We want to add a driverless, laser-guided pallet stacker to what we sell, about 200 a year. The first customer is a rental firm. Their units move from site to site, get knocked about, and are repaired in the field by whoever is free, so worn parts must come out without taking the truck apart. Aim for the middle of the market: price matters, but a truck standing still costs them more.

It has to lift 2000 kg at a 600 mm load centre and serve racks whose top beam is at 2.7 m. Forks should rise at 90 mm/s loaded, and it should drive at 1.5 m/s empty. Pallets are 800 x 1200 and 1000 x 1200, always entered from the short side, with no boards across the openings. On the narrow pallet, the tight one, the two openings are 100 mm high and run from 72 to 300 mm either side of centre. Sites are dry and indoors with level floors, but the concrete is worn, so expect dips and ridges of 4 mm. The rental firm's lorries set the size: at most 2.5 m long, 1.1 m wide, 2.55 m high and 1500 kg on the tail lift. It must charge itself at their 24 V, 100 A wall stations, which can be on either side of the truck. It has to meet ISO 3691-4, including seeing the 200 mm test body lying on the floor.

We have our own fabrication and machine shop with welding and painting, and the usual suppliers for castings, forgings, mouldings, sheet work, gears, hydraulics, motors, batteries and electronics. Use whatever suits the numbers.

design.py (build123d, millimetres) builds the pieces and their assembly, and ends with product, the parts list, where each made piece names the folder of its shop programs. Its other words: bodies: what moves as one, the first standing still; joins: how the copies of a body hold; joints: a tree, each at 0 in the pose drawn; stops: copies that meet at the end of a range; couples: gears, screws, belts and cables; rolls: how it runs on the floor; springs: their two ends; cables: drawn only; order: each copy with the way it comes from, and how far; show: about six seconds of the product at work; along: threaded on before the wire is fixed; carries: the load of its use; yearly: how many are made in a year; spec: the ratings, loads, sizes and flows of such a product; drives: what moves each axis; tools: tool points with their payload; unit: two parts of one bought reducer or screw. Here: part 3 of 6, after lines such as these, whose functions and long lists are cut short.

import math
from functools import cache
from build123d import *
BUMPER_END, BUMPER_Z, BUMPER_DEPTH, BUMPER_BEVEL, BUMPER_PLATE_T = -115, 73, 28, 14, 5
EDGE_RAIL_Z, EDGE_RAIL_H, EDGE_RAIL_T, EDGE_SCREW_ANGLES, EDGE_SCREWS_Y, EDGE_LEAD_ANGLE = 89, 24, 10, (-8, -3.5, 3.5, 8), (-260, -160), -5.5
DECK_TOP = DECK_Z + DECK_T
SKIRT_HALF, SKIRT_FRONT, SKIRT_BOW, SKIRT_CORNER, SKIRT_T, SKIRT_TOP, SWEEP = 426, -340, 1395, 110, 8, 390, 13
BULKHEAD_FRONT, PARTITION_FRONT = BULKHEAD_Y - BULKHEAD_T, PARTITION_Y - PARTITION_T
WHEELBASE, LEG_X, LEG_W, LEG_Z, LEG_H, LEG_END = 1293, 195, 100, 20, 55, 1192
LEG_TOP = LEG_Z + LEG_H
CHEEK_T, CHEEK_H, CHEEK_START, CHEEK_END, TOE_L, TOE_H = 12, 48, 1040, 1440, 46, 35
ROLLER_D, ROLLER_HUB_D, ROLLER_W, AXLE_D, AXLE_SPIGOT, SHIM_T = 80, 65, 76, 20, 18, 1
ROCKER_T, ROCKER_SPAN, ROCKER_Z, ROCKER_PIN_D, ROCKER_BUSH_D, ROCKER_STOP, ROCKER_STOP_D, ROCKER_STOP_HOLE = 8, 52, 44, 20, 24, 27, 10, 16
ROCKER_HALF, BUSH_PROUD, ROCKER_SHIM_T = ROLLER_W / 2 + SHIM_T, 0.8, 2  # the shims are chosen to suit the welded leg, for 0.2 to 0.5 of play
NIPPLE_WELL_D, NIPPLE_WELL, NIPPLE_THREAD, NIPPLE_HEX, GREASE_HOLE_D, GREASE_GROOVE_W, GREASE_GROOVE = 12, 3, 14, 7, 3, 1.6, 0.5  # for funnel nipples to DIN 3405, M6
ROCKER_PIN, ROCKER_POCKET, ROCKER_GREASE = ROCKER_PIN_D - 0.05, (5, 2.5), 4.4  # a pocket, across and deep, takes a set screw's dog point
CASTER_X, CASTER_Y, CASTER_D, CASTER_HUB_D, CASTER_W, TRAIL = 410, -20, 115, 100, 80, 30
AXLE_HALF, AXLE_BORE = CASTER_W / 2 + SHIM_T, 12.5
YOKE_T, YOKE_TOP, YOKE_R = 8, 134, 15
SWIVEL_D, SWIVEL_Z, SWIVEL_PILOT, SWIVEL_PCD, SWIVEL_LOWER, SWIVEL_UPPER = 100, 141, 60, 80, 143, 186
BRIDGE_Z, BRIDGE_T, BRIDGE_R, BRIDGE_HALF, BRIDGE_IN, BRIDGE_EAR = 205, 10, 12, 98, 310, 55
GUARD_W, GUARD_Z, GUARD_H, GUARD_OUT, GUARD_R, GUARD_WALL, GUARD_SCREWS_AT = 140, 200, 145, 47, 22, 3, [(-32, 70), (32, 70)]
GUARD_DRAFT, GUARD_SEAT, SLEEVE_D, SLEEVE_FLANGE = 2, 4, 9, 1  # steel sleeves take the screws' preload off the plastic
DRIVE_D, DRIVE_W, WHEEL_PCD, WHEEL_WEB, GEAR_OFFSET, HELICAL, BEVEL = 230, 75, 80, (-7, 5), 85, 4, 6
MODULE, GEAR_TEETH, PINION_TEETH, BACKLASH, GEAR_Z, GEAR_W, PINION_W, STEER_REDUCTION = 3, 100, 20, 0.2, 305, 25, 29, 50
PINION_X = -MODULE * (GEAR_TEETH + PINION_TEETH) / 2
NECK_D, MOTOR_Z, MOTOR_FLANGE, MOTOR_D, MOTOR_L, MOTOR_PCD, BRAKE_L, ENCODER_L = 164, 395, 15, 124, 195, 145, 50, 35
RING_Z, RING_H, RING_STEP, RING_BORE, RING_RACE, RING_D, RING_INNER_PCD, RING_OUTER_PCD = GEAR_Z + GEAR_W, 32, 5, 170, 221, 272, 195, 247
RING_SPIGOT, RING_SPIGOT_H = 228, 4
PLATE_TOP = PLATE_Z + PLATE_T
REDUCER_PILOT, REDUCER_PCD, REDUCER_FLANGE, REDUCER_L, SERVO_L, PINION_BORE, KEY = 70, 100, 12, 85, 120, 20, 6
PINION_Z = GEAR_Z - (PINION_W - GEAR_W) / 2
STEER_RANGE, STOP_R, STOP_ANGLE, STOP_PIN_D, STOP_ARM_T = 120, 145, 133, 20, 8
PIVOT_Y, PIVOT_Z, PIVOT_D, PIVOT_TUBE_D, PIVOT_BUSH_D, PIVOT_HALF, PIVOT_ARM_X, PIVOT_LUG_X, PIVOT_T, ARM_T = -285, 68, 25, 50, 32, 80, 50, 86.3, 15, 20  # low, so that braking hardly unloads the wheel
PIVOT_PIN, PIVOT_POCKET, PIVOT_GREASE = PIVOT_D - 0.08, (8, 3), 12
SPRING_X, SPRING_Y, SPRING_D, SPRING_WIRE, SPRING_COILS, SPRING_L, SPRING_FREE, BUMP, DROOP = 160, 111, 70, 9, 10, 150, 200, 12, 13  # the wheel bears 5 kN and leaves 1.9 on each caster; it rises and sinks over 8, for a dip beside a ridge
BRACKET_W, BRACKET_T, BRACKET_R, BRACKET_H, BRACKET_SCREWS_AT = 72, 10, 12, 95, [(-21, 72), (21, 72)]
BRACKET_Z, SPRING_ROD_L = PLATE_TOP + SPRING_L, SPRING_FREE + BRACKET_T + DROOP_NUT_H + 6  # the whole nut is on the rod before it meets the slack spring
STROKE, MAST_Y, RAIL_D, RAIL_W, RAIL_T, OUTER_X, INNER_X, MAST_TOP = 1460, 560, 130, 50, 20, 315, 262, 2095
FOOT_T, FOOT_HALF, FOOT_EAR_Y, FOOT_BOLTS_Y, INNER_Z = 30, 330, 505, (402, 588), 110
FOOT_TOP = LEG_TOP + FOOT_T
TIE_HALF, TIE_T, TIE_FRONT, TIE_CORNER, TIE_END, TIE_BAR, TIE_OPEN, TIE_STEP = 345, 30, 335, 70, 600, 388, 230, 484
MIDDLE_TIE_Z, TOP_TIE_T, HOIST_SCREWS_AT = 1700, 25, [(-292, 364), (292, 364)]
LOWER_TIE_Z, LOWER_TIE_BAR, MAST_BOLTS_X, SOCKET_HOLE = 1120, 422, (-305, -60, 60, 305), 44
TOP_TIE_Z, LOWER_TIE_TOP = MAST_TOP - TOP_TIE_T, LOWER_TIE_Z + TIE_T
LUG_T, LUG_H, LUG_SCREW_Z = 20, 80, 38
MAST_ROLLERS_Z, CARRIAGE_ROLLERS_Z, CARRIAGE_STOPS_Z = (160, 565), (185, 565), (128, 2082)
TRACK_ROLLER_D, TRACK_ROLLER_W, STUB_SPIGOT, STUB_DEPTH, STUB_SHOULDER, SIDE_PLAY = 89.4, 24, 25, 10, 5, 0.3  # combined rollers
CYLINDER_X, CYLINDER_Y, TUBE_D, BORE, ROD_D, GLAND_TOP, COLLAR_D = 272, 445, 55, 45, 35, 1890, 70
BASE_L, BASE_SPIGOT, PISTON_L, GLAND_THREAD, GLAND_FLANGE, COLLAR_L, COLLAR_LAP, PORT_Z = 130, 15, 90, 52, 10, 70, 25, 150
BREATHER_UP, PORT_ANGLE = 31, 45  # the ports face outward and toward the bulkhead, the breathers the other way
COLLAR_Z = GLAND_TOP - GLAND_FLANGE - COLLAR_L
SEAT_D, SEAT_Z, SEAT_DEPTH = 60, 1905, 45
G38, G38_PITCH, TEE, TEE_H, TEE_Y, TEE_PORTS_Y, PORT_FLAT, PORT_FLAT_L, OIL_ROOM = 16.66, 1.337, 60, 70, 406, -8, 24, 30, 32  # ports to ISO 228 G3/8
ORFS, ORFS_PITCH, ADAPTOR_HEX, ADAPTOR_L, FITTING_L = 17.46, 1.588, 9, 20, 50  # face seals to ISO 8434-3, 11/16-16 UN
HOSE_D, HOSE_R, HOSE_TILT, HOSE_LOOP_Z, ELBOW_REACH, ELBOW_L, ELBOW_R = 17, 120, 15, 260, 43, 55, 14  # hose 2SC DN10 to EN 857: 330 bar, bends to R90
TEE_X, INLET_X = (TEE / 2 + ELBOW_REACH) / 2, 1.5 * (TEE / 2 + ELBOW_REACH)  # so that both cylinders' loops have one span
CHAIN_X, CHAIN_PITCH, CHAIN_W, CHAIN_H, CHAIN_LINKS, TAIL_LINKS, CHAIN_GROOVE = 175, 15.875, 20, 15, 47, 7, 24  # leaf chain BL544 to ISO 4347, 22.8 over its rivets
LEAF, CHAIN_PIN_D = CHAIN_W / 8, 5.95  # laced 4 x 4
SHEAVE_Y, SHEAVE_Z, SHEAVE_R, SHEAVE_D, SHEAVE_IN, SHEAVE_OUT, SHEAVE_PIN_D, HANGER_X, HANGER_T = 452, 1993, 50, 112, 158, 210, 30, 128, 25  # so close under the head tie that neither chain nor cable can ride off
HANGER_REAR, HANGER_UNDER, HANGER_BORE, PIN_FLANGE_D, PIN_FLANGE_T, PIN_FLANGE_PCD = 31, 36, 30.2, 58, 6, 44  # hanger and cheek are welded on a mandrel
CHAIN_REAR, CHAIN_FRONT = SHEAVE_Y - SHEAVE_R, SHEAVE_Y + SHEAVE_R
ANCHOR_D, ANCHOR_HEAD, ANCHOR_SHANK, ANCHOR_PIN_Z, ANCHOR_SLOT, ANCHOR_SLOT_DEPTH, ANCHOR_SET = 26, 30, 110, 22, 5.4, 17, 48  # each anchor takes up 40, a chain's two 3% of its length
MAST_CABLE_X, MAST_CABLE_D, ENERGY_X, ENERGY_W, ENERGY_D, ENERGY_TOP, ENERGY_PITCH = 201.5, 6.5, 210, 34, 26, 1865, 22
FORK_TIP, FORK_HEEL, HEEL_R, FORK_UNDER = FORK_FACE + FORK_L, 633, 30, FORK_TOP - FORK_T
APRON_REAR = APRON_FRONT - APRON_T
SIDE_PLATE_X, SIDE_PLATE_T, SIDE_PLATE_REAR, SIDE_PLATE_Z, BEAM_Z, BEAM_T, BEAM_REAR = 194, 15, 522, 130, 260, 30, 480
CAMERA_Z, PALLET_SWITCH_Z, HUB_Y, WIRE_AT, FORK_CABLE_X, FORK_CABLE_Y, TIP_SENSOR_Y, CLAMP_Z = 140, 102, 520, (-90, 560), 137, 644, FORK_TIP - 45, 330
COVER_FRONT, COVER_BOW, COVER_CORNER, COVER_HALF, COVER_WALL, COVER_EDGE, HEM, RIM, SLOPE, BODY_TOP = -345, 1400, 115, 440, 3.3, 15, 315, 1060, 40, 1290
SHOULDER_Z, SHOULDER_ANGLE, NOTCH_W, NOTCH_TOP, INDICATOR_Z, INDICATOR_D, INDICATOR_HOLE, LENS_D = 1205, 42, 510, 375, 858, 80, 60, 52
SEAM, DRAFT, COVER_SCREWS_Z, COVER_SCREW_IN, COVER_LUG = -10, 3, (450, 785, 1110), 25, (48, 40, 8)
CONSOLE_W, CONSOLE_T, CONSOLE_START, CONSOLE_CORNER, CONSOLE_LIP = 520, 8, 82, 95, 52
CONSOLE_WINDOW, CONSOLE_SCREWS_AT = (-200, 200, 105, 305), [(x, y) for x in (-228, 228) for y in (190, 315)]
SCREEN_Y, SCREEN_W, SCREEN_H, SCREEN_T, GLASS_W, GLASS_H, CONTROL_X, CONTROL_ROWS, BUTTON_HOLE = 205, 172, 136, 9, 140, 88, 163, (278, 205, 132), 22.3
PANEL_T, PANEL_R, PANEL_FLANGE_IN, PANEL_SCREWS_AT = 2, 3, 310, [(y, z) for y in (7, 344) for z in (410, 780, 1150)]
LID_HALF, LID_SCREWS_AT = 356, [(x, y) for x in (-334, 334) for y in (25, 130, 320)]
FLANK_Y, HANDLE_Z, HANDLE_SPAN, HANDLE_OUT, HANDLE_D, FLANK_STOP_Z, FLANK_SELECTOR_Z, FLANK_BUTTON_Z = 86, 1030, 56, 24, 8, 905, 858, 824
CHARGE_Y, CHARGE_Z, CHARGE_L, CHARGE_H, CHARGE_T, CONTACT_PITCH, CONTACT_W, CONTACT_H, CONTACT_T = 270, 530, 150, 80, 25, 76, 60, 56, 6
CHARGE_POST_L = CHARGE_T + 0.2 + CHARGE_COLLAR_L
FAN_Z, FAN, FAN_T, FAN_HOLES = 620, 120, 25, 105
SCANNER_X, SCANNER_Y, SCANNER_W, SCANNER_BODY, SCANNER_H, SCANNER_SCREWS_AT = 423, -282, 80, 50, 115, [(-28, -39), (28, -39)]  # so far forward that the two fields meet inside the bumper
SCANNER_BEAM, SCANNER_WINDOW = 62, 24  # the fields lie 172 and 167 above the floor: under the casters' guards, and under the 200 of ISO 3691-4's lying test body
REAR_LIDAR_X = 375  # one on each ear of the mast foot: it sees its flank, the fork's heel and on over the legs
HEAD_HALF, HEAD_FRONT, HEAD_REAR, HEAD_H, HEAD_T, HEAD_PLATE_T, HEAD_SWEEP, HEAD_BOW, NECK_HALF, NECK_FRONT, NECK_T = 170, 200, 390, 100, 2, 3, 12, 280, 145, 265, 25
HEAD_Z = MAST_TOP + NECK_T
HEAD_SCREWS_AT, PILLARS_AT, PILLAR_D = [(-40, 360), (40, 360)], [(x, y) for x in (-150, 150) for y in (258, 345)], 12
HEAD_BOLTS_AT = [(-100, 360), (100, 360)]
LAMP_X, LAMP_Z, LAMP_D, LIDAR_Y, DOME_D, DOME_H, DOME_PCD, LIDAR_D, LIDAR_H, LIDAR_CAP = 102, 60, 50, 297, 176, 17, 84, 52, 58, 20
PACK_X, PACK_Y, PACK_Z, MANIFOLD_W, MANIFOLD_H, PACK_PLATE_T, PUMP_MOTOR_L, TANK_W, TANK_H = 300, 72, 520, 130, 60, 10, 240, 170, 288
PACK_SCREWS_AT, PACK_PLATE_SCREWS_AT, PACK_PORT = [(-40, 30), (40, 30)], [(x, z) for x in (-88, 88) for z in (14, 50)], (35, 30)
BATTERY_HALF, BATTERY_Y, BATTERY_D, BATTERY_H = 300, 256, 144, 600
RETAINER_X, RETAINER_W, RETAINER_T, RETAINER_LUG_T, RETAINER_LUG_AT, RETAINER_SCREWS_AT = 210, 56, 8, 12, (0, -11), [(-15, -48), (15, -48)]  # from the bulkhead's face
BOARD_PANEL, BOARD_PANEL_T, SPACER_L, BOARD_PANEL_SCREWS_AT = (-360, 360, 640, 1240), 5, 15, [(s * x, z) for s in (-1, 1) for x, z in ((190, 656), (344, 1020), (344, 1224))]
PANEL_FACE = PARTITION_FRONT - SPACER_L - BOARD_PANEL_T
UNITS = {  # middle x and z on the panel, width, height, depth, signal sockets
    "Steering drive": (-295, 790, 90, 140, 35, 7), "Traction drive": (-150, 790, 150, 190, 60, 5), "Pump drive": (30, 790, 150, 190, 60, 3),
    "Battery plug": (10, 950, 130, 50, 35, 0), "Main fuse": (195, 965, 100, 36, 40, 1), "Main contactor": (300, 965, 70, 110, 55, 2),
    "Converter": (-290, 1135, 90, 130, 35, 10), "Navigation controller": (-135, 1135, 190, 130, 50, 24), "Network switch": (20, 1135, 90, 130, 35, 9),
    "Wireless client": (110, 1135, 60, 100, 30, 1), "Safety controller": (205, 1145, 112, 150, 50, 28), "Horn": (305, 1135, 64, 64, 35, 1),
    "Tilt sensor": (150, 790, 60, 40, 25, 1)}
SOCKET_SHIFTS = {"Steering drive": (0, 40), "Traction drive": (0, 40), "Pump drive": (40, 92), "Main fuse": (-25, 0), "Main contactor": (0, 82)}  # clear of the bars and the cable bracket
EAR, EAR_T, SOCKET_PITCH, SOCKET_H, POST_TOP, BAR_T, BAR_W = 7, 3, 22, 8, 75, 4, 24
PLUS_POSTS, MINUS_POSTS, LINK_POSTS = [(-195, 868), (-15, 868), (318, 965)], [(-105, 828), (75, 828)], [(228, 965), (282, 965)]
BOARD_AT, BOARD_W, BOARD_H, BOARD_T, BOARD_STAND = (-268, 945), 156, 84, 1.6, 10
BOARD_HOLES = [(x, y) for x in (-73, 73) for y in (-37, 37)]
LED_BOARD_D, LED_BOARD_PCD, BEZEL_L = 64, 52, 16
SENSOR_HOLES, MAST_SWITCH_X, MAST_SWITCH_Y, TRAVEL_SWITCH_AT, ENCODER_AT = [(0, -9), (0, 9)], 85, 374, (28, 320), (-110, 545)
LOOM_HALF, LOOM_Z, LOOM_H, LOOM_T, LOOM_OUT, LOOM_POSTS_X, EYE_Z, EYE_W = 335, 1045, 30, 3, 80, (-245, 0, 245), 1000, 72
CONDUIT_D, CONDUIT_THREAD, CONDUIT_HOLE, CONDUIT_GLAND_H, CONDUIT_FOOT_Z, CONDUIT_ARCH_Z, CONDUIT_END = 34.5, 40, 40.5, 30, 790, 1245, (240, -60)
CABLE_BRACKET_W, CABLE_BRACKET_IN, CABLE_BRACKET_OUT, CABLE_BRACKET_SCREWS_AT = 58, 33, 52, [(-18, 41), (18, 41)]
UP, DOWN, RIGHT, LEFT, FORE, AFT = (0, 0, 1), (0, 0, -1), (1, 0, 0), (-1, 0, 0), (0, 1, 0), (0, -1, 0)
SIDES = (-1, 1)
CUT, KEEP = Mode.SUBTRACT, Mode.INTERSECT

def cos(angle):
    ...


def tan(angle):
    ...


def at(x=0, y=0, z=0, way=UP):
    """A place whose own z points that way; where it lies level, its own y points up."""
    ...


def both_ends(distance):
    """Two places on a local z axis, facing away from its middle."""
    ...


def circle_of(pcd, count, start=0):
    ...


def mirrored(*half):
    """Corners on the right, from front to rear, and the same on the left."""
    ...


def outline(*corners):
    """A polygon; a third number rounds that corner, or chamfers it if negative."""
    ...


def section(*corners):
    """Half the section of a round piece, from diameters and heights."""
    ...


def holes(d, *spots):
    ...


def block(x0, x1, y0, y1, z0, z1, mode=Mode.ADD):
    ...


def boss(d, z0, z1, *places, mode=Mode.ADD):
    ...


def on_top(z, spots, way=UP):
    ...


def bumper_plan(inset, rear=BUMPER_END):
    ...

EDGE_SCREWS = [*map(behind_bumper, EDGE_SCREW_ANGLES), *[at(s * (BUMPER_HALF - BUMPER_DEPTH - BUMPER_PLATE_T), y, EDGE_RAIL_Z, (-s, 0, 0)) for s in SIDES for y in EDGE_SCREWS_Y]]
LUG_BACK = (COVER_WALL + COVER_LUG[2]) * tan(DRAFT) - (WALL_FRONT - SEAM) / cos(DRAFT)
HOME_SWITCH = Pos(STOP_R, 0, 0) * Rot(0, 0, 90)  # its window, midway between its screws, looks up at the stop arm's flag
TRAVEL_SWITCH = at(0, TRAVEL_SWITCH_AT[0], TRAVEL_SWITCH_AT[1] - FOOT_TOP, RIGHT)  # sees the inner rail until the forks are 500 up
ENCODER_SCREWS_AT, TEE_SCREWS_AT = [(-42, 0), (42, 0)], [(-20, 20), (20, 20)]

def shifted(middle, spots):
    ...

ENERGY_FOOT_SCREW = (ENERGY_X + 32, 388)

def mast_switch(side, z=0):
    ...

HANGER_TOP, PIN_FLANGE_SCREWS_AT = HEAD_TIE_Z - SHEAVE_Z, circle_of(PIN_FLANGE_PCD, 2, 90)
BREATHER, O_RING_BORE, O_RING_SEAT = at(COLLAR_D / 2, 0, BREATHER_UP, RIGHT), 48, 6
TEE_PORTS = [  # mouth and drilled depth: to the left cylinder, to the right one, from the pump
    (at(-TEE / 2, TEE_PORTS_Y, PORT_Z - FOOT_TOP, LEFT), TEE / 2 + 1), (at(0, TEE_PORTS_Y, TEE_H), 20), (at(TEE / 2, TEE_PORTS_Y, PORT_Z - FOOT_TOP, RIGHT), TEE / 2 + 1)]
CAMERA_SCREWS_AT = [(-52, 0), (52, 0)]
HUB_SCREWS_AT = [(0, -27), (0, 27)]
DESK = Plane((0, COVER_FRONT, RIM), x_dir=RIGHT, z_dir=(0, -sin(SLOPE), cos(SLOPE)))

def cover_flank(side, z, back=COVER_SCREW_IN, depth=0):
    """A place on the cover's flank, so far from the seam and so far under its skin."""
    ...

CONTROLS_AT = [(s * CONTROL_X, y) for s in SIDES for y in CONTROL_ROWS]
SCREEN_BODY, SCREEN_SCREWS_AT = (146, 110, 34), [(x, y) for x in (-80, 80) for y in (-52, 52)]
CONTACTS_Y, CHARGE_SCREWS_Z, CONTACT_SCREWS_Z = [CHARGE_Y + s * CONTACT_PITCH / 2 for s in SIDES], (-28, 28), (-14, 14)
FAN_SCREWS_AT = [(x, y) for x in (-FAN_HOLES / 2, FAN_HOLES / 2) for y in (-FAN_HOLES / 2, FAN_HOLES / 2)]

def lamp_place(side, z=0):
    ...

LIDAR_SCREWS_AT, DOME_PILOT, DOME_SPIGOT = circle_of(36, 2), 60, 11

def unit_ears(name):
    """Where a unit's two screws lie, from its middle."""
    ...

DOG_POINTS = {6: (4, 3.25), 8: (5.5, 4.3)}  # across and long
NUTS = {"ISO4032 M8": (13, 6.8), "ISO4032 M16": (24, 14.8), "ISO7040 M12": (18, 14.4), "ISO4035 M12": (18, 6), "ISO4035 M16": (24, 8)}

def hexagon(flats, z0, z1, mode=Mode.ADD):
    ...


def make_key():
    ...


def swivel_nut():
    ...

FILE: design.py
@cache
def make_hose_end():
    """Swaged on its hose; only the nut turns as it is tightened"""
    with BuildPart() as end:
        swivel_nut()
        boss(HOSE_D + 4, ADAPTOR_L + 7, FITTING_L)
        boss(7, ADAPTOR_L, FITTING_L, mode=CUT)
    return end.part


ELBOW_END = at(0, ELBOW_L, ELBOW_REACH, FORE)


@cache
def make_hose_elbow():
    """A swept hose end, which points along its own y"""
    with BuildPart() as elbow:
        swivel_nut()
        boss(HOSE_D + 4, -30, 0, ELBOW_END)
        with BuildLine(Plane.YZ) as path:
            FilletPolyline((0, ADAPTOR_L), (0, ELBOW_REACH), (ELBOW_L, ELBOW_REACH), radius=ELBOW_R)
        for d, mode in ((12, Mode.ADD), (7, CUT)):
            with BuildSketch(Plane.XY.offset(ADAPTOR_L)):
                Circle(d / 2)
            sweep(path=path.line, mode=mode)
    return elbow.part


@cache
def make_breather():
    with BuildPart() as breather:
        boss(6, -6, 0)
        hexagon(10, 0, 4)
        revolve(section((0, 4), (9, 4), (8, 9, 1), (0, 9)), Axis.Z)
        boss(2.5, -6, 3, mode=CUT)
    return breather.part


LUG_PAD_T, LUG_REACH, LUG_BARREL = 3, 18, 24


@cache
def make_cable_lug():
    """Its barrel stands square to its pad"""
    with BuildPart() as lug:
        with BuildSketch():
            with Locations((0, LUG_REACH / 2)):
                SlotCenterToCenter(LUG_REACH, 16, rotation=90)
            holes(8.4, (0, 0))
        extrude(amount=LUG_PAD_T)
        boss(10, LUG_PAD_T, LUG_BARREL, (0, LUG_REACH))
    return lug.part


TENSIONER_L = 80


@cache
def make_cable_tensioner():
    """Grips the cable in a sprung sleeve"""
    with BuildPart() as tensioner:
        boss(12, -12, 0)
        boss(18, 0, TENSIONER_L - 12)
        hexagon(17, TENSIONER_L - 12, TENSIONER_L)
        boss(MAST_CABLE_D + 0.5, -12, TENSIONER_L, mode=CUT)
    return tensioner.part


@cache
def make_cable_clamp():
    reach = SIDE_PLATE_REAR - CHAIN_FRONT
    with BuildPart() as clamp:
        boss(6, -9, 0)
        hexagon(11, 0, reach + 6)
        boss(MAST_CABLE_D + 0.1, -7, 7, at(0, 0, reach, FORE), mode=CUT)
    return clamp.part


@cache
def make_chain(links):
    """So many links of leaf chain as never reach the sheave, from the anchor's pin upward."""
    with BuildPart() as chain:
        for outer, leaf, leaves in ((1, -4, 1), (0, -3, 2), (1, -1, 2), (0, 1, 2), (1, 3, 1)):
            with BuildSketch(Plane.YZ.offset(leaf * LEAF)):
                with Locations(*[(0, (k + 0.5) * CHAIN_PITCH) for k in range(outer, links, 2)]):
                    SlotCenterToCenter(CHAIN_PITCH, CHAIN_H - (0 if outer else 0.6), rotation=90)
            extrude(amount=leaves * LEAF)
        boss(6, -CHAIN_W / 2, CHAIN_W / 2, at(way=RIGHT), mode=CUT)
    return chain.part


ANCHOR_GROOVE = ANCHOR_D + 0.3


@cache
def make_anchor_pin():
    """Grooved for a DIN 6799 clip"""
    d, groove = CHAIN_PIN_D, ANCHOR_GROOVE
    with BuildPart() as pin:
        revolve(section((0, -1.5), (9, -1.5, -0.3), (9, 0), (d, 0), (d, groove), (5, groove), (5, groove + 0.74), (d, groove + 0.74), (d, groove + 2.3, -0.5), (0, groove + 2.3)), Axis.Z)
    return pin.part


ENERGY_Y = TIE_BAR + ENERGY_D / 2


@cache
def make_energy_chain():
    length = ENERGY_TOP - LOWER_TIE_TOP
    screw = (ENERGY_FOOT_SCREW[0] - ENERGY_X, ENERGY_FOOT_SCREW[1] - ENERGY_Y)
    tie = MIDDLE_TIE_Z + TIE_T // 2 - LOWER_TIE_TOP
    windows = [z for z in range(tie % ENERGY_PITCH + ENERGY_PITCH, length - 12, ENERGY_PITCH)]
    with BuildPart() as chain:
        with BuildSketch():
            RectangleRounded(ENERGY_W, ENERGY_D, 2)
            Rectangle(ENERGY_W - 7, ENERGY_D - 6, mode=CUT)
        extrude(amount=length)
        with BuildSketch(Plane.XZ):
            with Locations(*[(0, z) for z in windows]):
                Rectangle(ENERGY_W - 7, 12)
        extrude(amount=ENERGY_D, both=True, mode=CUT)
        block(-ENERGY_W / 2 + 3, ENERGY_W / 2 - 3, -ENERGY_D / 2, 3 - ENERGY_D / 2, tie - 7, tie + 7)
        boss(5.5, -3, 0, at(6, -ENERGY_D / 2, tie, AFT), mode=CUT)
        block(ENERGY_W / 2 - 2, screw[0] + 8, screw[1] - 8, screw[1] + 12, 0, 4)
        boss(5.5, 0, 4, screw, mode=CUT)
    return chain.part


# ---------------------------------------------------------------- bought drive parts

AXLE_Z, HELICAL_Z = DRIVE_D / 2, (253, 277)
ON_AXLE = at(0, 0, AXLE_Z, RIGHT)


@cache
def make_gearbox_case():
    with BuildPart() as case:
        boss(176, 45, 125, ON_AXLE)
        block(45, 125, -45, 45, AXLE_Z, 240)
        with BuildSketch(Plane.XY.offset(238)):
            with Locations((GEAR_OFFSET / 2, 0)):
                SlotCenterToCenter(GEAR_OFFSET, 152)
        extrude(amount=52)
        boss(RING_RACE - 1, 283, GEAR_Z)
        boss(NECK_D, GEAR_Z, MOTOR_Z)
        revolve(section((0, GEAR_Z), (RING_BORE - 0.06, GEAR_Z), (RING_BORE - 0.06, RING_Z + RING_H, -1), (0, RING_Z + RING_H)), Axis.Z)  # one pilot for gear and slewing ring
        boss(156, 59.8, 104, ON_AXLE, mode=CUT)  # oil rooms and bearing bores
        boss(40.2, 45, 117.2, ON_AXLE, mode=CUT)
        boss(30.2, AXLE_Z + 60, 284.2, (GEAR_OFFSET, 0), mode=CUT)
        boss(140, HELICAL_Z[0] - 0.2, HELICAL_Z[1] + 0.2, (GEAR_OFFSET, 0), mode=CUT)
        boss(38, HELICAL_Z[0] - 0.2, HELICAL_Z[1] + 0.2, mode=CUT)
        boss(30.2, HELICAL_Z[1], MOTOR_Z, mode=CUT)
        boss(110.1, MOTOR_Z - 5, MOTOR_Z, mode=CUT)
        boss(10, -18, 0, *on_top(GEAR_Z, circle_of(RING_INNER_PCD, 6, 30)), mode=CUT)
        boss(8, -22, 0, *on_top(MOTOR_Z, circle_of(MOTOR_PCD, 4, 45)), mode=CUT)
    return case.part


WHEEL_STUDS_AT = circle_of(WHEEL_PCD, 5, 90)


@cache
def make_wheel_shaft():
    """Bevel wheel, shaft, hub flange and five M12 studs."""
    web0, web1 = WHEEL_WEB
    with BuildPart() as shaft:
        revolve(section((0, web0), (45, web0, -1), (45, web1), (110, web1), (110, 20), (40, 20), (40, 60), (150, 60), (150, GEAR_OFFSET - 75 / BEVEL - 0.5), (100, GEAR_OFFSET - 50 / BEVEL - 0.5),
                        (100, 70), (40, 70), (40, 117), (0, 117)), Axis.Z)
        boss(12, web0 - 17, web1, *WHEEL_STUDS_AT)
    return shaft.part


@cache
def make_layshaft():
    """Helical wheel and bevel pinion."""
    wheel = 2 * GEAR_OFFSET * HELICAL / (HELICAL + 1) - 0.5
    with BuildPart() as shaft:
        revolve(section((0, AXLE_Z + 50), (100 / BEVEL, AXLE_Z + 50), (150 / BEVEL, AXLE_Z + 75), (150 / BEVEL, AXLE_Z + 80), (30, AXLE_Z + 80), (30, HELICAL_Z[0]), (wheel, HELICAL_Z[0]), (wheel, HELICAL_Z[1]),
                        (30, HELICAL_Z[1]), (30, 284), (0, 284)), Axis.Z)
    return shaft.part


@cache
def make_input_shaft():
    """Helical pinion, with a flatted socket for the motor's shaft."""
    pinion = 2 * GEAR_OFFSET / (HELICAL + 1) - 0.5
    with BuildPart() as shaft:
        revolve(section((0, HELICAL_Z[0]), (pinion, HELICAL_Z[0]), (pinion, HELICAL_Z[1]), (30, HELICAL_Z[1]), (30, MOTOR_Z - 7), (22, MOTOR_Z - 7, -0.5), (22, MOTOR_Z - 52), (0, MOTOR_Z - 52)), Axis.Z)
        block(9, 11.5, -7, 7, MOTOR_Z - 52, MOTOR_Z - 12)
    return shaft.part


@cache
def make_drive_wheel():
    half, (web0, web1) = DRIVE_W / 2, WHEEL_WEB
    with BuildPart() as wheel:
        revolve(section((45.1, web0), (140, web0), (160, -half), (DRIVE_D, -half, 6), (DRIVE_D, half, 6), (160, half), (140, web1), (45.1, web1)), Axis.Z)
        boss(13, web0, web1, *WHEEL_STUDS_AT, mode=CUT)
    return wheel.part


TERMINAL_BOX = (0, -84, 170)


@cache
def make_traction_motor():
    with BuildPart() as housing:
        revolve(section((25.2, -4), (110, -4, -0.5), (110, 0), (NECK_D, 0), (NECK_D, MOTOR_FLANGE), (MOTOR_D, MOTOR_FLANGE), (MOTOR_D, MOTOR_L), (25.2, MOTOR_L), (25.2, MOTOR_L - 20), (112, MOTOR_L - 20), (112, 20), (25.2, 20)), Axis.Z)
        block(-26, 26, -100, -58, TERMINAL_BOX[2] - 55, TERMINAL_BOX[2])
        boss(9, 0, MOTOR_FLANGE, *circle_of(MOTOR_PCD, 4, 45), mode=CUT)
    return housing.part


@cache
def make_traction_stator():
    with BuildPart() as stator:
        revolve(section((76, 26, 5), (106, 26, 5), (106, 45), (112, 45), (112, 150), (106, 150), (106, 169, 5), (76, 169, 5), (76, 150), (71, 150), (71, 45), (76, 45)), Axis.Z)
    return stator.part


@cache
def make_traction_rotor():
    """Magnet drum and shaft, with the brake's disc."""
    with BuildPart() as rotor:
        revolve(section((0, -48), (22, -48, -1), (22, -6), (25, -6), (25, 20.2), (32, 20.2), (32, 45), (70, 45), (70, 150), (32, 150), (32, MOTOR_L - 20.2), (25, MOTOR_L - 20.2), (25, MOTOR_L + 3),
                        (92, MOTOR_L + 3), (92, MOTOR_L + 11), (12, MOTOR_L + 11), (12, MOTOR_L + BRAKE_L + 15), (0, MOTOR_L + BRAKE_L + 15)), Axis.Z)
        block(9, 12, -8, 8, -48, -10, CUT)
    return rotor.part


@cache
def make_traction_brake():
    with BuildPart() as brake:
        revolve(section((98, 0), (120, 0), (120, BRAKE_L, -3), (16, BRAKE_L), (16, 11.3), (98, 11.3)), Axis.Z)
        boss(5, -10, 0, *on_top(BRAKE_L, CABLE_BRACKET_SCREWS_AT), mode=CUT)
    return brake.part


@cache
def make_traction_encoder():
    with BuildPart() as encoder:
        revolve(section((12.4, 0), (58, 0), (58, ENCODER_L, -2), (0, ENCODER_L), (0, 17), (12.4, 17)), Axis.Z)
    return encoder.part


@cache
def make_slewing_inner():
    with BuildPart() as ring:
        revolve(section((RING_BORE, 0), (RING_RACE - 0.2, 0), (RING_RACE - 0.2, 12), (RING_RACE + 11.8, 18), (RING_RACE - 0.2, 24), (RING_RACE - 0.2, RING_H), (RING_BORE, RING_H)), Axis.Z)
        boss(11, 0, RING_H, *circle_of(RING_INNER_PCD, 6, 30), mode=CUT)
    return ring.part


@cache
def make_slewing_outer():
    """Its spigot centres it in the drive plate."""
    top = RING_STEP + RING_H
    with BuildPart() as ring:
        revolve(section((RING_RACE, RING_STEP), (RING_D, RING_STEP), (RING_D, top), (RING_SPIGOT - 0.06, top), (RING_SPIGOT - 0.06, top + RING_SPIGOT_H, -1), (RING_RACE, top + RING_SPIGOT_H),
                        (RING_RACE, 24), (RING_RACE + 12, 18), (RING_RACE, 12)), Axis.Z)
        boss(10, -20, 0, *on_top(top, circle_of(RING_OUTER_PCD, 6, 30)), mode=CUT)
    return ring.part


PINION_TOP = PINION_Z + PINION_W - PLATE_TOP

@cache
def make_steering_reducer():
    with BuildPart() as case:
        with BuildSketch():
            RectangleRounded(90, 90, 8)
            holes(6.6, *circle_of(REDUCER_PCD, 4, 45))
        extrude(amount=REDUCER_FLANGE)
        boss(REDUCER_PILOT - 0.05, PINION_TOP + 5, 0)
        boss(78, 0, REDUCER_L)
        boss(25.2, PINION_TOP, 20, mode=CUT)
        boss(62, 19.8, 50.2, mode=CUT)
        boss(14.2, 50, REDUCER_L, mode=CUT)
    return case.part


@cache
def make_steering_shaft():
    """The planet carrier and its keyed output."""
    end = PINION_TOP - PINION_W + 0.3
    with BuildPart() as shaft:
        revolve(section((0, end), (PINION_BORE - 0.02, end, -0.7), (PINION_BORE - 0.02, PINION_TOP), (25, PINION_TOP), (25, 20), (60, 20), (60, 50), (15, 50), (15, 34), (0, 34)), Axis.Z)
        boss(8, end, end + 18, mode=CUT)
        with Locations((0, 0, PINION_TOP - PINION_W)):
            add(make_key(), mode=CUT)
    return shaft.part


@cache
def make_steering_motor():
    with BuildPart() as motor:
        with BuildSketch():
            add(outline(*[(x, y, -7) for x, y in circle_of(60 / cos(45), 4, 45)]))
        extrude(amount=SERVO_L)
        boss(14.2, 0, 92, mode=CUT)
        boss(33, 14.8, 80.2, mode=CUT)
    return motor.part


@cache
def make_steering_rotor():
    """Rotor, shaft and sun wheel."""
    with BuildPart() as rotor:
        revolve(section((0, 35 - REDUCER_L), (14, 35 - REDUCER_L), (14, 15), (32, 15), (32, 80), (14, 80), (14, 90), (0, 90)), Axis.Z)
    return rotor.part


# ---------------------------------------------------------------- bought power and control units

PACK_BACK = PARTITION_FRONT - PACK_PLATE_T - PACK_Y
VALVE_END, PRESSURE_END, PUMP_TERMINAL = (-35, -MANIFOLD_W / 2 - 60, 30), (0, -MANIFOLD_W / 2 - 45, 30), (-95, 45, 210)
TIE_SCREWS_AT, TANK_SCREWS_AT = [(0, -46), (0, 46)], [(x, y) for x in (-56, 56) for y in (-56, 56)]


@cache
def make_pump_manifold():
    """Gear pump, relief and check valves inside; lowering valve and pressure sensor in front"""
    half = MANIFOLD_W / 2
    with BuildPart() as manifold:
        block(-half, half, -half, PACK_BACK, 0, MANIFOLD_H)
        boss(34, -60, 0, at(*VALVE_END, AFT))
        boss(20, -45, 0, at(*PRESSURE_END, AFT))
        boss(G38, -16, 0, at(PACK_PORT[0], -half, PACK_PORT[1], AFT), mode=CUT)
        boss(10, -22, 0, *[at(x, PACK_BACK, z, FORE) for x, z in PACK_SCREWS_AT], mode=CUT)
        boss(6, -15, 0, *on_top(MANIFOLD_H, TIE_SCREWS_AT), mode=CUT)
        boss(6.6, 0, MANIFOLD_H, *TANK_SCREWS_AT, mode=CUT)
    return manifold.part


@cache
def make_pump_motor():
    x, y, z = PUMP_TERMINAL
    with BuildPart() as motor:
        revolve(section((0, MANIFOLD_H), (110, MANIFOLD_H), (110, MANIFOLD_H + 20), (128, MANIFOLD_H + 20), (128, MANIFOLD_H + PUMP_MOTOR_L, 12), (0, MANIFOLD_H + PUMP_MOTOR_L)), Axis.Z)
        block(x, -35, y - 45, y + 20, z - 35, z + 35)
        boss(6.6, 0, MANIFOLD_H + PUMP_MOTOR_L, *TIE_SCREWS_AT, mode=CUT)
    return motor.part


@cache
def make_oil_tank():
    with BuildPart() as tank:
        block(-TANK_W / 2, TANK_W / 2, -TANK_W / 2, TANK_W / 2 - 4, -TANK_H, 0)
        fillet(tank.edges().filter_by(Axis.Z), 25)
        boss(34, 0, 14, at(-20, -TANK_W / 2, -35, AFT))  # filler and breather
        boss(6, -14, 0, *TANK_SCREWS_AT, mode=CUT)
    return tank.part


BATTERY_LEADS_X, BATTERY_CAN_X, CHARGE_INLET = (-140, -100), -120, 275
BATTERY_THREADS = [at(s * RETAINER_X + x, BULKHEAD_FRONT + y - BATTERY_Y, BATTERY_H) for s in SIDES for x, y in RETAINER_SCREWS_AT]


@cache
def make_battery():
    """Lifts out under the lid, between the side panels' flanges"""
    with BuildPart() as battery:
        block(-BATTERY_HALF, BATTERY_HALF, -BATTERY_D / 2, BATTERY_D / 2, 0, BATTERY_H)
        fillet(battery.edges().filter_by(Axis.Z), 6)
        boss(26, 0, 15, *on_top(BATTERY_H, [(x, 30) for x in BATTERY_LEADS_X] + [(s * CHARGE_INLET, y - BATTERY_Y) for s in SIDES for y in CONTACTS_Y]))
        boss(14, 0, 15, at(BATTERY_CAN_X, -20, BATTERY_H))
        boss(8, -16, 0, *BATTERY_THREADS, mode=CUT)
        for x in (-RETAINER_X, RETAINER_X):  # lifting eyes
            block(x - 25, x + 25, -4, 4, BATTERY_H, BATTERY_H + 45)
            boss(22, -4, 4, at(x, 0, BATTERY_H + 24, FORE), mode=CUT)
    return battery.part


def unit_sockets(name):
    """A unit's signal sockets, from its middle, in rows."""
    w, h, depth, count = UNITS[name][2:]
    across = min(count, int(w // SOCKET_PITCH)) or 1
    x, y = SOCKET_SHIFTS.get(name, (0, 0))
    return [(x + (k % across - (across - 1) / 2) * SOCKET_PITCH, y + 4 - h / 2 + (k // across + 0.5) * SOCKET_PITCH) for k in range(count)]


def unit_posts(name):
    x, z, w, h = UNITS[name][:4]
    return [(px - x, pz - z) for px, pz in PLUS_POSTS + MINUS_POSTS + LINK_POSTS if abs(px - x) < w / 2 and abs(pz - z) < h / 2]


@cache
def make_unit(name):
    """A case on a base with two ears, keyed sockets and M8 terminal posts"""
    w, h, depth = UNITS[name][2:5]
    with BuildPart() as unit:
        with BuildSketch():
            RectangleRounded(w, h + 4 * EAR, 4)
            holes(5.5, *unit_ears(name))
        extrude(amount=EAR_T)
        with BuildSketch():
            Circle(w / 2) if name == "Horn" else RectangleRounded(w, h, 4)
        extrude(amount=depth)
        for x, y in unit_sockets(name):
            block(x - 7, x + 7, y - 6, y + 6, depth, depth + SOCKET_H)
        if posts := unit_posts(name):
            boss(18, depth, POST_TOP, *posts)
            boss(8, -16, 0, *on_top(POST_TOP, posts), mode=CUT)
    return unit.part


@cache
def make_standoff(d, flats, length, stud, depth):
    """Male below, female above."""
    with BuildPart() as standoff:
        hexagon(flats, 0, length)
        boss(d, -stud, 0)
        boss(d, length - depth, length, mode=CUT)
    return standoff.part


@cache
def make_fan():
    with BuildPart() as fan:
        with BuildSketch():
            RectangleRounded(FAN, FAN, 6)
            holes(FAN - 6, (0, 0))
            holes(4, *FAN_SCREWS_AT)
            Circle(22)
            with PolarLocations(38, 7):
                Rectangle(42, 8, rotation=20)
        extrude(amount=FAN_T)
    return fan.part


SENSOR_L, SENSOR_H = 32, 14


@cache
def make_block_sensor():
    with BuildPart() as sensor:
        with BuildSketch():
            RectangleRounded(18, SENSOR_L, 2)
            holes(3.4, *SENSOR_HOLES)
        extrude(amount=SENSOR_H)
    return sensor.part


def flanged_box(w, d, h, screws, foot):
    """A case on a foot with two holes."""
    with BuildPart() as case:
        block(-w / 2, w / 2, -d / 2, d / 2, 0, h)
        fillet(case.edges().filter_by(Axis.Z), 4)
        block(-foot[0] / 2, foot[0] / 2, -foot[1] / 2, foot[1] / 2, 0, EAR_T)
        boss(5.5, 0, EAR_T, *screws, mode=CUT)
    return case.part


ENCODER_H = 70


@cache
def make_height_encoder():
    return flanged_box(66, 60, ENCODER_H, ENCODER_SCREWS_AT, (100, 30))


@cache
def make_pallet_camera():
    return flanged_box(88, 28, 26, CAMERA_SCREWS_AT, (118, 16))


@cache
def make_sensor_hub():
    return flanged_box(100, 36, 28, HUB_SCREWS_AT, (24, 68))


@cache
def make_wire_eye():
    with BuildPart() as eye:
        boss(5, -9, 0)
        hexagon(10, 0, 14)
    return eye.part


@cache
def make_corner_scanner():
    with BuildPart() as scanner:
        with BuildSketch():
            add(outline(*mirrored((SCANNER_W / 2, -46, 10), (SCANNER_W / 2, 42, 5))))
            holes(5.5, *SCANNER_SCREWS_AT)
        extrude(amount=5)
        with BuildSketch():
            add(outline((-SCANNER_W / 2, -36, -20), (SCANNER_W / 2, -36, -20), (SCANNER_W / 2, 42, 5), (-SCANNER_W / 2, 42, 5)))
        extrude(amount=SCANNER_BODY)
    return scanner.part


@cache
def make_scanner_optics():
    """The beam leaves through the middle of the conical window, under the hood of the mirror's motor."""
    low, top = SCANNER_BEAM - SCANNER_WINDOW / 2, SCANNER_BEAM + SCANNER_WINDOW / 2
    with BuildPart() as optics:
        revolve(section((0, low), (58, low), (68, top), (72, top), (72, SCANNER_H, 4), (0, SCANNER_H)), Axis.Z)
    return optics.part


def edge_channel():
    """The room that the rail takes in the rubber."""
    with BuildPart() as channel:
        with BuildSketch(Plane.XY.offset(EDGE_RAIL_Z)):
            add(bumper_plan(BUMPER_DEPTH - EDGE_RAIL_T))
            add(bumper_plan(BUMPER_DEPTH, 0), mode=CUT)
        extrude(amount=EDGE_RAIL_H / 2, both=True)
    return channel.part


@cache
def make_edge_rail():
    """The safety edge's own carrier, with its sliding nuts"""
    with BuildPart() as rail:
        add(edge_channel())
        boss(6, -BUMPER_PLATE_T - 9, 0, *EDGE_SCREWS, mode=CUT)
    return rail.part


@cache
def make_safety_edge():
    with BuildPart() as edge:
        extrude(Pos(0, 0, BUMPER_Z) * bumper_plan(0), DECK_TOP - BUMPER_Z)
        rim = lambda end: [e for e in edge.edges().group_by(Axis.Z)[end] if e.center().Y < BUMPER_END - 1]
        chamfer(rim(-1), BUMPER_BEVEL)
        fillet(rim(0), 10)
        extrude(bumper_plan(BUMPER_DEPTH, 0), DECK_TOP, mode=CUT)
        add(edge_channel(), mode=CUT)
    return edge.part


@cache
def make_navigation_lidar():
    with BuildPart() as lidar:
        revolve(section((0, 0), (LIDAR_D + 6, 0), (LIDAR_D + 6, 12, -2), (LIDAR_D - 4, 12), (LIDAR_D - 4, LIDAR_H - LIDAR_CAP), (0, LIDAR_H - LIDAR_CAP)), Axis.Z)
        boss(4, 0, 10, *LIDAR_SCREWS_AT, mode=CUT)
    return lidar.part


@cache
def make_lidar_cap():
    with BuildPart() as cap:
        revolve(section((0, LIDAR_H - LIDAR_CAP), (LIDAR_D, LIDAR_H - LIDAR_CAP), (LIDAR_D, LIDAR_H, 4), (0, LIDAR_H)), Axis.Z)
    return cap.part


STEM_L = 34


@cache
def make_control(*head):
    """A lamp, button or switch for a 22.3 hole: its head on an M22 x 1 stem."""
    with BuildPart() as control:
        revolve(section((0, -STEM_L), (18, -STEM_L), (18, -22), (22, -22), (22, 0), *head), Axis.Z)
    return control.part


def make_head_lamp():
    return make_control((LAMP_D, 0), (LAMP_D, 18, 14), (0, 18))


def make_stop_button():
    return make_control((28, 0), (28, 16), (36, 16), (36, 30, 9), (0, 30))


def make_push_button():
    return make_control((29, 0), (29, 12, -1.5), (22, 12), (22, 16, 2), (0, 16))


@cache
def make_selector():
    with BuildPart() as selector:
        add(make_control((27, 0), (27, 9, -1.5), (0, 9)))
        block(-4, 4, -11, 11, 9, 21)
    return selector.part


LEGEND_T = 2


@cache
def make_stop_collar(d, high):
    with BuildPart() as collar:
        revolve(section((BUTTON_HOLE, 0), (d, 0), (d, high, -1), (d - 6, high), (d - 10, LEGEND_T), (BUTTON_HOLE, LEGEND_T)), Axis.Z)
    return collar.part


@cache
def make_touchscreen():
    w, h, depth = SCREEN_BODY
    with BuildPart() as screen:
        with BuildSketch():
            RectangleRounded(SCREEN_W, SCREEN_H, 6)
        extrude(amount=SCREEN_T)
        chamfer(screen.edges().group_by(Axis.Z)[-1], 2)
        block(-w / 2, w / 2, -h / 2, h / 2, -depth, 0)
        block(-GLASS_W / 2, GLASS_W / 2, -GLASS_H / 2, GLASS_H / 2, SCREEN_T - 3, SCREEN_T, CUT)
        boss(3, 0, 6, *SCREEN_SCREWS_AT, mode=CUT)
    return screen.part


@cache
def make_screen_glass():
    with BuildPart() as glass:
        block(-GLASS_W / 2, GLASS_W / 2, -GLASS_H / 2, GLASS_H / 2, SCREEN_T - 3, SCREEN_T - 1)
    return glass.part


# ---------------------------------------------------------------- places

SUNK = 0.1  # a countersunk head lies so far under its face


def outward(side):
    return (side, 0, 0)


def within(frames, *places):
    return [frame * place for frame in frames for place in places]


def across(y, x=0, z=0):
    """The place of a plate drawn in x and z, with its rear face at y."""
    return at(x, y, z, AFT)


def paired(x, y, z):
    """Left and right, each facing outward."""
    return [at(s * x, y, z, outward(s)) for s in SIDES]


def standing(x, y, z):
    """Left and right, upright, the left one turned about."""
    return [at(s * x, y, z) * Rot(0, 0, 0 if s > 0 else 180) for s in SIDES]


def in_drill_point(d, depth, across):
    """How deep a flat end of that size seats in a drilled pocket."""
    return depth + (d - across) / 2 * tan(31)


NIPPLE_SEAT = in_drill_point(NIPPLE_WELL_D, NIPPLE_WELL, NIPPLE_HEX / cos(30))
ROCKERS = [at(s * LEG_X, WHEELBASE, ROCKER_Z, RIGHT) for s in SIDES]
ROCKER_PLATES = [at(s * LEG_X + k * ROCKER_HALF, WHEELBASE, ROCKER_Z, outward(k)) for s in SIDES for k in SIDES]
ROCKER_SHIMS = within(ROCKER_PLATES, at(z=ROCKER_T + BUSH_PROUD))
CHEEKS = within(ROCKERS, *both_ends(LEG_W / 2))
ROCKER_STOPS = within(CHEEKS, at(ROCKER_STOP, 0, CHEEK_T - SUNK))
PIN_SCREWS = within(ROCKERS, *[at(0, ROCKER_PIN / 2 - in_drill_point(*ROCKER_POCKET, DOG_POINTS[6][0]) + 16, s * (LEG_W + CHEEK_T) / 2, FORE) for s in SIDES])
CASTERS = [at(s * CASTER_X, CASTER_Y) for s in SIDES]
LOAD_ROLLERS = [at(s * LEG_X, WHEELBASE + k * ROCKER_SPAN, ROLLER_D / 2, RIGHT) for s in SIDES for k in SIDES]
CASTER_WHEELS = within(CASTERS, at(0, TRAIL, CASTER_D / 2, RIGHT))
WHEELS = LOAD_ROLLERS + CASTER_WHEELS
WHEEL_BEARINGS, WHEEL_SHIMS = (within(LOAD_ROLLERS, *both_ends(ROLLER_W / 2 - depth)) + within(CASTER_WHEELS, *both_ends(CASTER_W / 2 - depth)) for depth in (14, 0))
AXLE_SCREWS, AXLE_NUTS = ([wheel * both_ends(AXLE_HALF + YOKE_T)[k] for wheel, k in zip(CASTER_WHEELS, ends)] for ends in ((0, 1), (1, 0)))
SWIVEL_SCREWS = within(CASTERS, *on_top(BRIDGE_Z + BRIDGE_T, circle_of(SWIVEL_PCD, 4, 45)))
PINION = at(PINION_X, 0, PINION_Z) * Rot(0, 0, 180 / PINION_TEETH)
END_WASHERS = [*within(CASTERS, at(z=SWIVEL_UPPER + 14)), PINION * at(way=DOWN)]
END_SCREWS = within(END_WASHERS, at(z=3))
GUARDS = paired(SKIRT_HALF, CASTER_Y, GUARD_Z)
GUARD_SLEEVES, GUARD_SCREWS = (within(GUARDS, *on_top(z, GUARD_SCREWS_AT)) for z in (GUARD_SEAT, GUARD_SEAT + SLEEVE_FLANGE))
SCANNERS, REAR_LIDARS = [at(s * SCANNER_X, SCANNER_Y, DECK_TOP) for s in SIDES], [at(s * REAR_LIDAR_X, MAST_Y, FOOT_TOP) * Rot(0, 0, 90 * s) for s in SIDES]
SCANNER_SCREWS = within(SCANNERS + REAR_LIDARS, *on_top(5, SCANNER_SCREWS_AT))
COVER_LUGS = [cover_flank(s, z, LUG_BACK, COVER_WALL + COVER_LUG[2]) * Rot(0, 0, 0 if s > 0 else 180) for s in SIDES for z in COVER_SCREWS_Z]

WHEEL_NUTS = within([ON_AXLE], *on_top(WHEEL_WEB[0], WHEEL_STUDS_AT, DOWN))
INNER_RING_SCREWS = on_top(RING_Z + RING_H, circle_of(RING_INNER_PCD, 6, 30))
OUTER_RING_SCREWS = on_top(PLATE_TOP, circle_of(RING_OUTER_PCD, 6, 30))
MOTOR_SCREWS = on_top(MOTOR_Z + MOTOR_FLANGE, [spot for spot in circle_of(MOTOR_PCD, 4, 45) if spot[0] < 0])
ARM_SCREWS = on_top(MOTOR_Z + MOTOR_FLANGE + STOP_ARM_T, [spot for spot in circle_of(MOTOR_PCD, 4, 45) if spot[0] > 0])
REDUCER, SERVO = at(PINION_X, 0, PLATE_TOP), at(PINION_X, 0, PLATE_TOP + REDUCER_L)
REDUCER_SCREWS = within([REDUCER], *on_top(REDUCER_FLANGE, circle_of(REDUCER_PCD, 4, 45)))
PIVOT = at(0, PIVOT_Y, PIVOT_Z, RIGHT)
PIVOT_LUGS = within([PIVOT], at(z=-PIVOT_LUG_X - PIVOT_T), at(z=PIVOT_LUG_X))
PIVOT_SCREWS = within(PIVOT_LUGS, at(in_drill_point(*PIVOT_POCKET, DOG_POINTS[8][0]) - PIVOT_PIN / 2 - 25, 0, PIVOT_T / 2, LEFT))
NIPPLES = within(ROCKERS, *both_ends(LEG_W / 2 + CHEEK_T - NIPPLE_SEAT)) + within([PIVOT], *both_ends(PIVOT_LUG_X + PIVOT_T - NIPPLE_SEAT))
CONDUIT_GLANDS = [at(z=CONDUIT_FOOT_Z), at(*CONDUIT_END, EYE_Z + LOOM_T)]
SPRINGS = [at(s * SPRING_X, SPRING_Y, PLATE_TOP) for s in SIDES]
BRACKET_SCREWS = [across(PARTITION_FRONT - BRACKET_T, s * SPRING_X + x, BRACKET_Z + z) for s in SIDES for x, z in BRACKET_SCREWS_AT]
DROOP_NUTS = within(SPRINGS, at(z=SPRING_L + BRACKET_T + DROOP))

FOOT_BOLTS = [at(s * LEG_X, y, FOOT_TOP) for s in SIDES for y in FOOT_BOLTS_Y]
MAST_BOLTS = [across(BULKHEAD_FRONT, x, LOWER_TIE_Z + TIE_T / 2) for x in MAST_BOLTS_X]
OUTER_RAILS, CYLINDERS = standing(OUTER_X, MAST_Y, FOOT_TOP), [at(s * CYLINDER_X, CYLINDER_Y) * Rot(0, 0, 90 + s * PORT_ANGLE) for s in SIDES]
BREATHERS = within(CYLINDERS, Pos(0, 0, COLLAR_Z) * BREATHER)
CYLINDER_SCREWS = within(CYLINDERS, at(z=LEG_TOP, way=DOWN))
STEADY_Z = MIDDLE_TIE_Z + TIE_T + LUG_SCREW_Z
STEADY_SCREWS, STEADY_NUTS = paired(CYLINDER_X + TUBE_D / 2 + 45, CYLINDER_Y, STEADY_Z), paired(OUTER_X + LUG_T, CYLINDER_Y, STEADY_Z)
ROD_SCREWS = [across(CYLINDER_Y - ROD_D / 2 - 12, s * CYLINDER_X, SEAT_Z + SEAT_DEPTH / 2) for s in SIDES]
STUBS = [*[place for z in MAST_ROLLERS_Z for place in paired(INNER_X, MAST_Y, z)], *[place for z in CARRIAGE_ROLLERS_Z for place in paired(SIDE_PLATE_X + SIDE_PLATE_T, MAST_Y, z)]]
TRACK_ROLLERS = within(STUBS, at(z=STUB_SHOULDER))
STOP_SCREWS = [at(s * (INNER_X - RAIL_T), MAST_Y, z, outward(-s)) for z in CARRIAGE_STOPS_Z for s in SIDES]
TENSIONERS = [at(s * MAST_CABLE_X, CHAIN_REAR, LOWER_TIE_Z, DOWN) for s in SIDES]
CABLE_CLAMPS = [across(SIDE_PLATE_REAR, s * MAST_CABLE_X, CLAMP_Z) for s in SIDES]
SHEAVES, SHEAVE_PINS = paired(CHAIN_X, SHEAVE_Y, SHEAVE_Z), paired(HANGER_X, SHEAVE_Y, SHEAVE_Z)
SHEAVE_SCREWS = within(SHEAVE_PINS, *on_top(-PIN_FLANGE_T, PIN_FLANGE_SCREWS_AT, DOWN))
ANCHORS = [at(s * CHAIN_X, y, z + ANCHOR_SET) for y, z in ((CHAIN_REAR, LOWER_TIE_TOP), (CHAIN_FRONT, BEAM_Z + BEAM_T)) for s in SIDES]
ANCHOR_PINS = within(ANCHORS, at(-ANCHOR_D / 2, 0, ANCHOR_PIN_Z, RIGHT))
ANCHOR_NUTS = [at(s * CHAIN_X, y, z, DOWN) for y, z in ((CHAIN_REAR, LOWER_TIE_Z), (CHAIN_FRONT, BEAM_Z)) for s in SIDES]
LOCK_NUTS = [*within(ANCHOR_NUTS, at(z=NUTS["ISO4032 M16"][1])), *within(ANCHORS, at(z=-ANCHOR_SET))]
TEE_PLACE, PACK = at(TEE_X, TEE_Y, FOOT_TOP), at(PACK_X, PACK_Y, PACK_Z)
TEE_SCREWS = within([TEE_PLACE], *on_top(TEE_H, TEE_SCREWS_AT))
FITTINGS = [*within(CYLINDERS, at(-PORT_FLAT, 0, PORT_Z, LEFT)), *[TEE_PLACE * mouth for mouth, _ in TEE_PORTS], PACK * at(PACK_PORT[0], -MANIFOLD_W / 2, PACK_PORT[1], AFT)]
ELBOWS = [*FITTINGS[:3], FITTINGS[4] * Rot(0, 0, 90), FITTINGS[5] * Rot(0, 0, 180 - HOSE_TILT)]  # three point up, the inlet's through the bulkhead, the pump's down
TIE_SCREWS, TANK_SCREWS = within([PACK], *on_top(MANIFOLD_H + PUMP_MOTOR_L, TIE_SCREWS_AT)), within([PACK], *on_top(MANIFOLD_H, TANK_SCREWS_AT))
PACK_PLATE = across(PARTITION_FRONT, PACK_X, PACK_Z)
PACK_SCREWS, PACK_PLATE_SCREWS = within([PACK_PLATE], *on_top(SUNK, PACK_SCREWS_AT, DOWN)), within([PACK_PLATE], *on_top(PACK_PLATE_T, PACK_PLATE_SCREWS_AT))

HEIGHT_ENCODER, CAMERA, HUB = at(*ENCODER_AT, FOOT_TOP), across(APRON_REAR, 0, CAMERA_Z), at(0, HUB_Y, BEAM_Z, DOWN)
FOOT_SCREWS = [place * at(x, y, EAR_T) for place, spots in ((HEIGHT_ENCODER, ENCODER_SCREWS_AT), (CAMERA, CAMERA_SCREWS_AT), (HUB, HUB_SCREWS_AT)) for x, y in spots]
ENERGY_SCREWS = [at(*ENERGY_FOOT_SCREW, LOWER_TIE_TOP + 4), at(ENERGY_X + 6, TIE_BAR + 3, MIDDLE_TIE_Z + TIE_T / 2, FORE)]
SENSORS = [Pos(0, 0, PLATE_TOP) * HOME_SWITCH, *[mast_switch(s, MIDDLE_TIE_Z) for s in SIDES], across(APRON_REAR, 0, PALLET_SWITCH_Z) * Rot(0, 0, -90),
           *[at(s * LEG_X, TIP_SENSOR_Y, FORK_UNDER, DOWN) for s in SIDES], *within(OUTER_RAILS, TRAVEL_SWITCH)]
SENSOR_SCREWS = within(SENSORS, *on_top(SENSOR_H, SENSOR_HOLES))

HEAD_SCREWS, HEAD_LID_SCREWS = on_top(HEAD_Z + HEAD_PLATE_T, HEAD_SCREWS_AT), on_top(HEAD_Z + HEAD_H, PILLARS_AT)
HEAD_BOLTS, HEAD_NUTS = on_top(HEAD_Z + HEAD_PLATE_T, HEAD_BOLTS_AT), on_top(TOP_TIE_Z, HEAD_BOLTS_AT, DOWN)
DOME = at(0, LIDAR_Y, HEAD_Z + HEAD_H)
DOME_SCREWS, LIDAR_SCREWS = within([DOME], *on_top(-HEAD_PLATE_T, circle_of(DOME_PCD, 3, 90), DOWN)), within([DOME], *on_top(-DOME_SPIGOT, LIDAR_SCREWS_AT, DOWN))
LAMPS = [lamp_place(s, HEAD_Z) for s in SIDES]

CONSOLE, INDICATOR, FLANKS = DESK.location, across(COVER_FRONT, 0, INDICATOR_Z), paired(COVER_HALF, 0, 0)
CONTROLS = within([CONSOLE], *on_top(CONSOLE_T, CONTROLS_AT))
SCREEN = CONSOLE * at(0, SCREEN_Y, CONSOLE_T)
SCREEN_SCREWS = within([SCREEN], *on_top(-CONSOLE_T, SCREEN_SCREWS_AT, DOWN))
CONSOLE_INSERTS, CONSOLE_SCREWS = within([CONSOLE], *on_top(0, CONSOLE_SCREWS_AT, DOWN)), within([CONSOLE], *on_top(-COVER_WALL, CONSOLE_SCREWS_AT, DOWN))
LED_SCREWS = within([INDICATOR], *on_top(-BEZEL_L - BOARD_T, circle_of(LED_BOARD_PCD, 2), DOWN))
FLANK_STOPS, FLANK_SELECTORS, FLANK_BUTTONS = (paired(COVER_HALF, FLANK_Y, z) for z in (FLANK_STOP_Z, FLANK_SELECTOR_Z, FLANK_BUTTON_Z))
STOP_BUTTONS, SELECTORS, PUSH_BUTTONS = within([CONTROLS[3], *FLANK_STOPS], at(z=LEGEND_T)), [CONTROLS[4], *FLANK_SELECTORS], [*CONTROLS[:3], *FLANK_BUTTONS]
RING_NUTS = [*within(CONTROLS, at(z=-CONSOLE_T, way=DOWN)), *within([place[k] for k in (0, 1) for place in (FLANK_STOPS, FLANK_SELECTORS, FLANK_BUTTONS)], at(z=-PANEL_T, way=DOWN)), *within(LAMPS, at(z=-HEAD_T, way=DOWN))]
COVER_SLEEVES = [cover_flank(s, z) for s in SIDES for z in COVER_SCREWS_Z]
COVER_SCREWS = within(COVER_SLEEVES, at(z=SLEEVE_FLANGE))

PANEL_SCREWS = [at(s * COVER_HALF, y, z, outward(s)) for s in SIDES for y, z in PANEL_SCREWS_AT]
CLINCH_NUTS, LID_SCREWS = on_top(BODY_TOP - 2 * PANEL_T, LID_SCREWS_AT, DOWN), on_top(BODY_TOP, LID_SCREWS_AT)
HANDLES, CHARGE_BLOCKS = paired(COVER_HALF, FLANK_Y, HANDLE_Z), paired(COVER_HALF, CHARGE_Y, CHARGE_Z)
HANDLE_SCREWS = within(HANDLES, *[at(0, s * HANDLE_SPAN / 2, -PANEL_T, DOWN) for s in SIDES])
CHARGE_SCREWS = within(CHARGE_BLOCKS, *[at(0, z, -PANEL_T, DOWN) for z in CHARGE_SCREWS_Z])
CONTACTS = within(CHARGE_BLOCKS, *[at(s * CONTACT_PITCH / 2, 0, CHARGE_T) for s in SIDES])
CONTACT_SCREWS, POST_SCREWS = (within(CONTACTS, at(0, z, CONTACT_T - SUNK)) for z in CONTACT_SCREWS_Z)
CONTACT_NUTS, CHARGE_POSTS = within(CONTACTS, at(0, CONTACT_SCREWS_Z[0], -CHARGE_T, DOWN)), within(CONTACTS, at(0, CONTACT_SCREWS_Z[1]))
CABLE_LUGS = within(CHARGE_POSTS, Pos(0, 0, -CHARGE_POST_L) * Rot(0, 180, 0))
LUG_WASHERS = within(CABLE_LUGS, at(z=LUG_PAD_T))
FAN_SCREWS = [at(-COVER_HALF, y, z, LEFT) for y, z in shifted((FLANK_Y, FAN_Z), FAN_SCREWS_AT)]

UNIT = {name: across(PANEL_FACE, *UNITS[name][:2]) for name in UNITS}
UNIT_SCREWS = [UNIT[name] * at(x, y, EAR_T) for name in UNITS for x, y in unit_ears(name)]
BARS = across(PANEL_FACE - POST_TOP)
BAR_SCREWS = within([BARS], *on_top(BAR_T, PLUS_POSTS + MINUS_POSTS + LINK_POSTS))
OUTPUT_BOARD = across(PANEL_FACE - BOARD_STAND, *BOARD_AT)
STANDOFFS, BOARD_SCREWS = within([OUTPUT_BOARD], *on_top(-BOARD_STAND, BOARD_HOLES)), within([OUTPUT_BOARD], *on_top(BOARD_T, BOARD_HOLES))
SPACERS = [across(PARTITION_FRONT, x, z) for x, z in BOARD_PANEL_SCREWS_AT]
SPACER_SCREWS = within(SPACERS, at(z=SPACER_L + BOARD_PANEL_T))
LOOM_POSTS = [across(PANEL_FACE, x, LOOM_Z) for x in LOOM_POSTS_X]
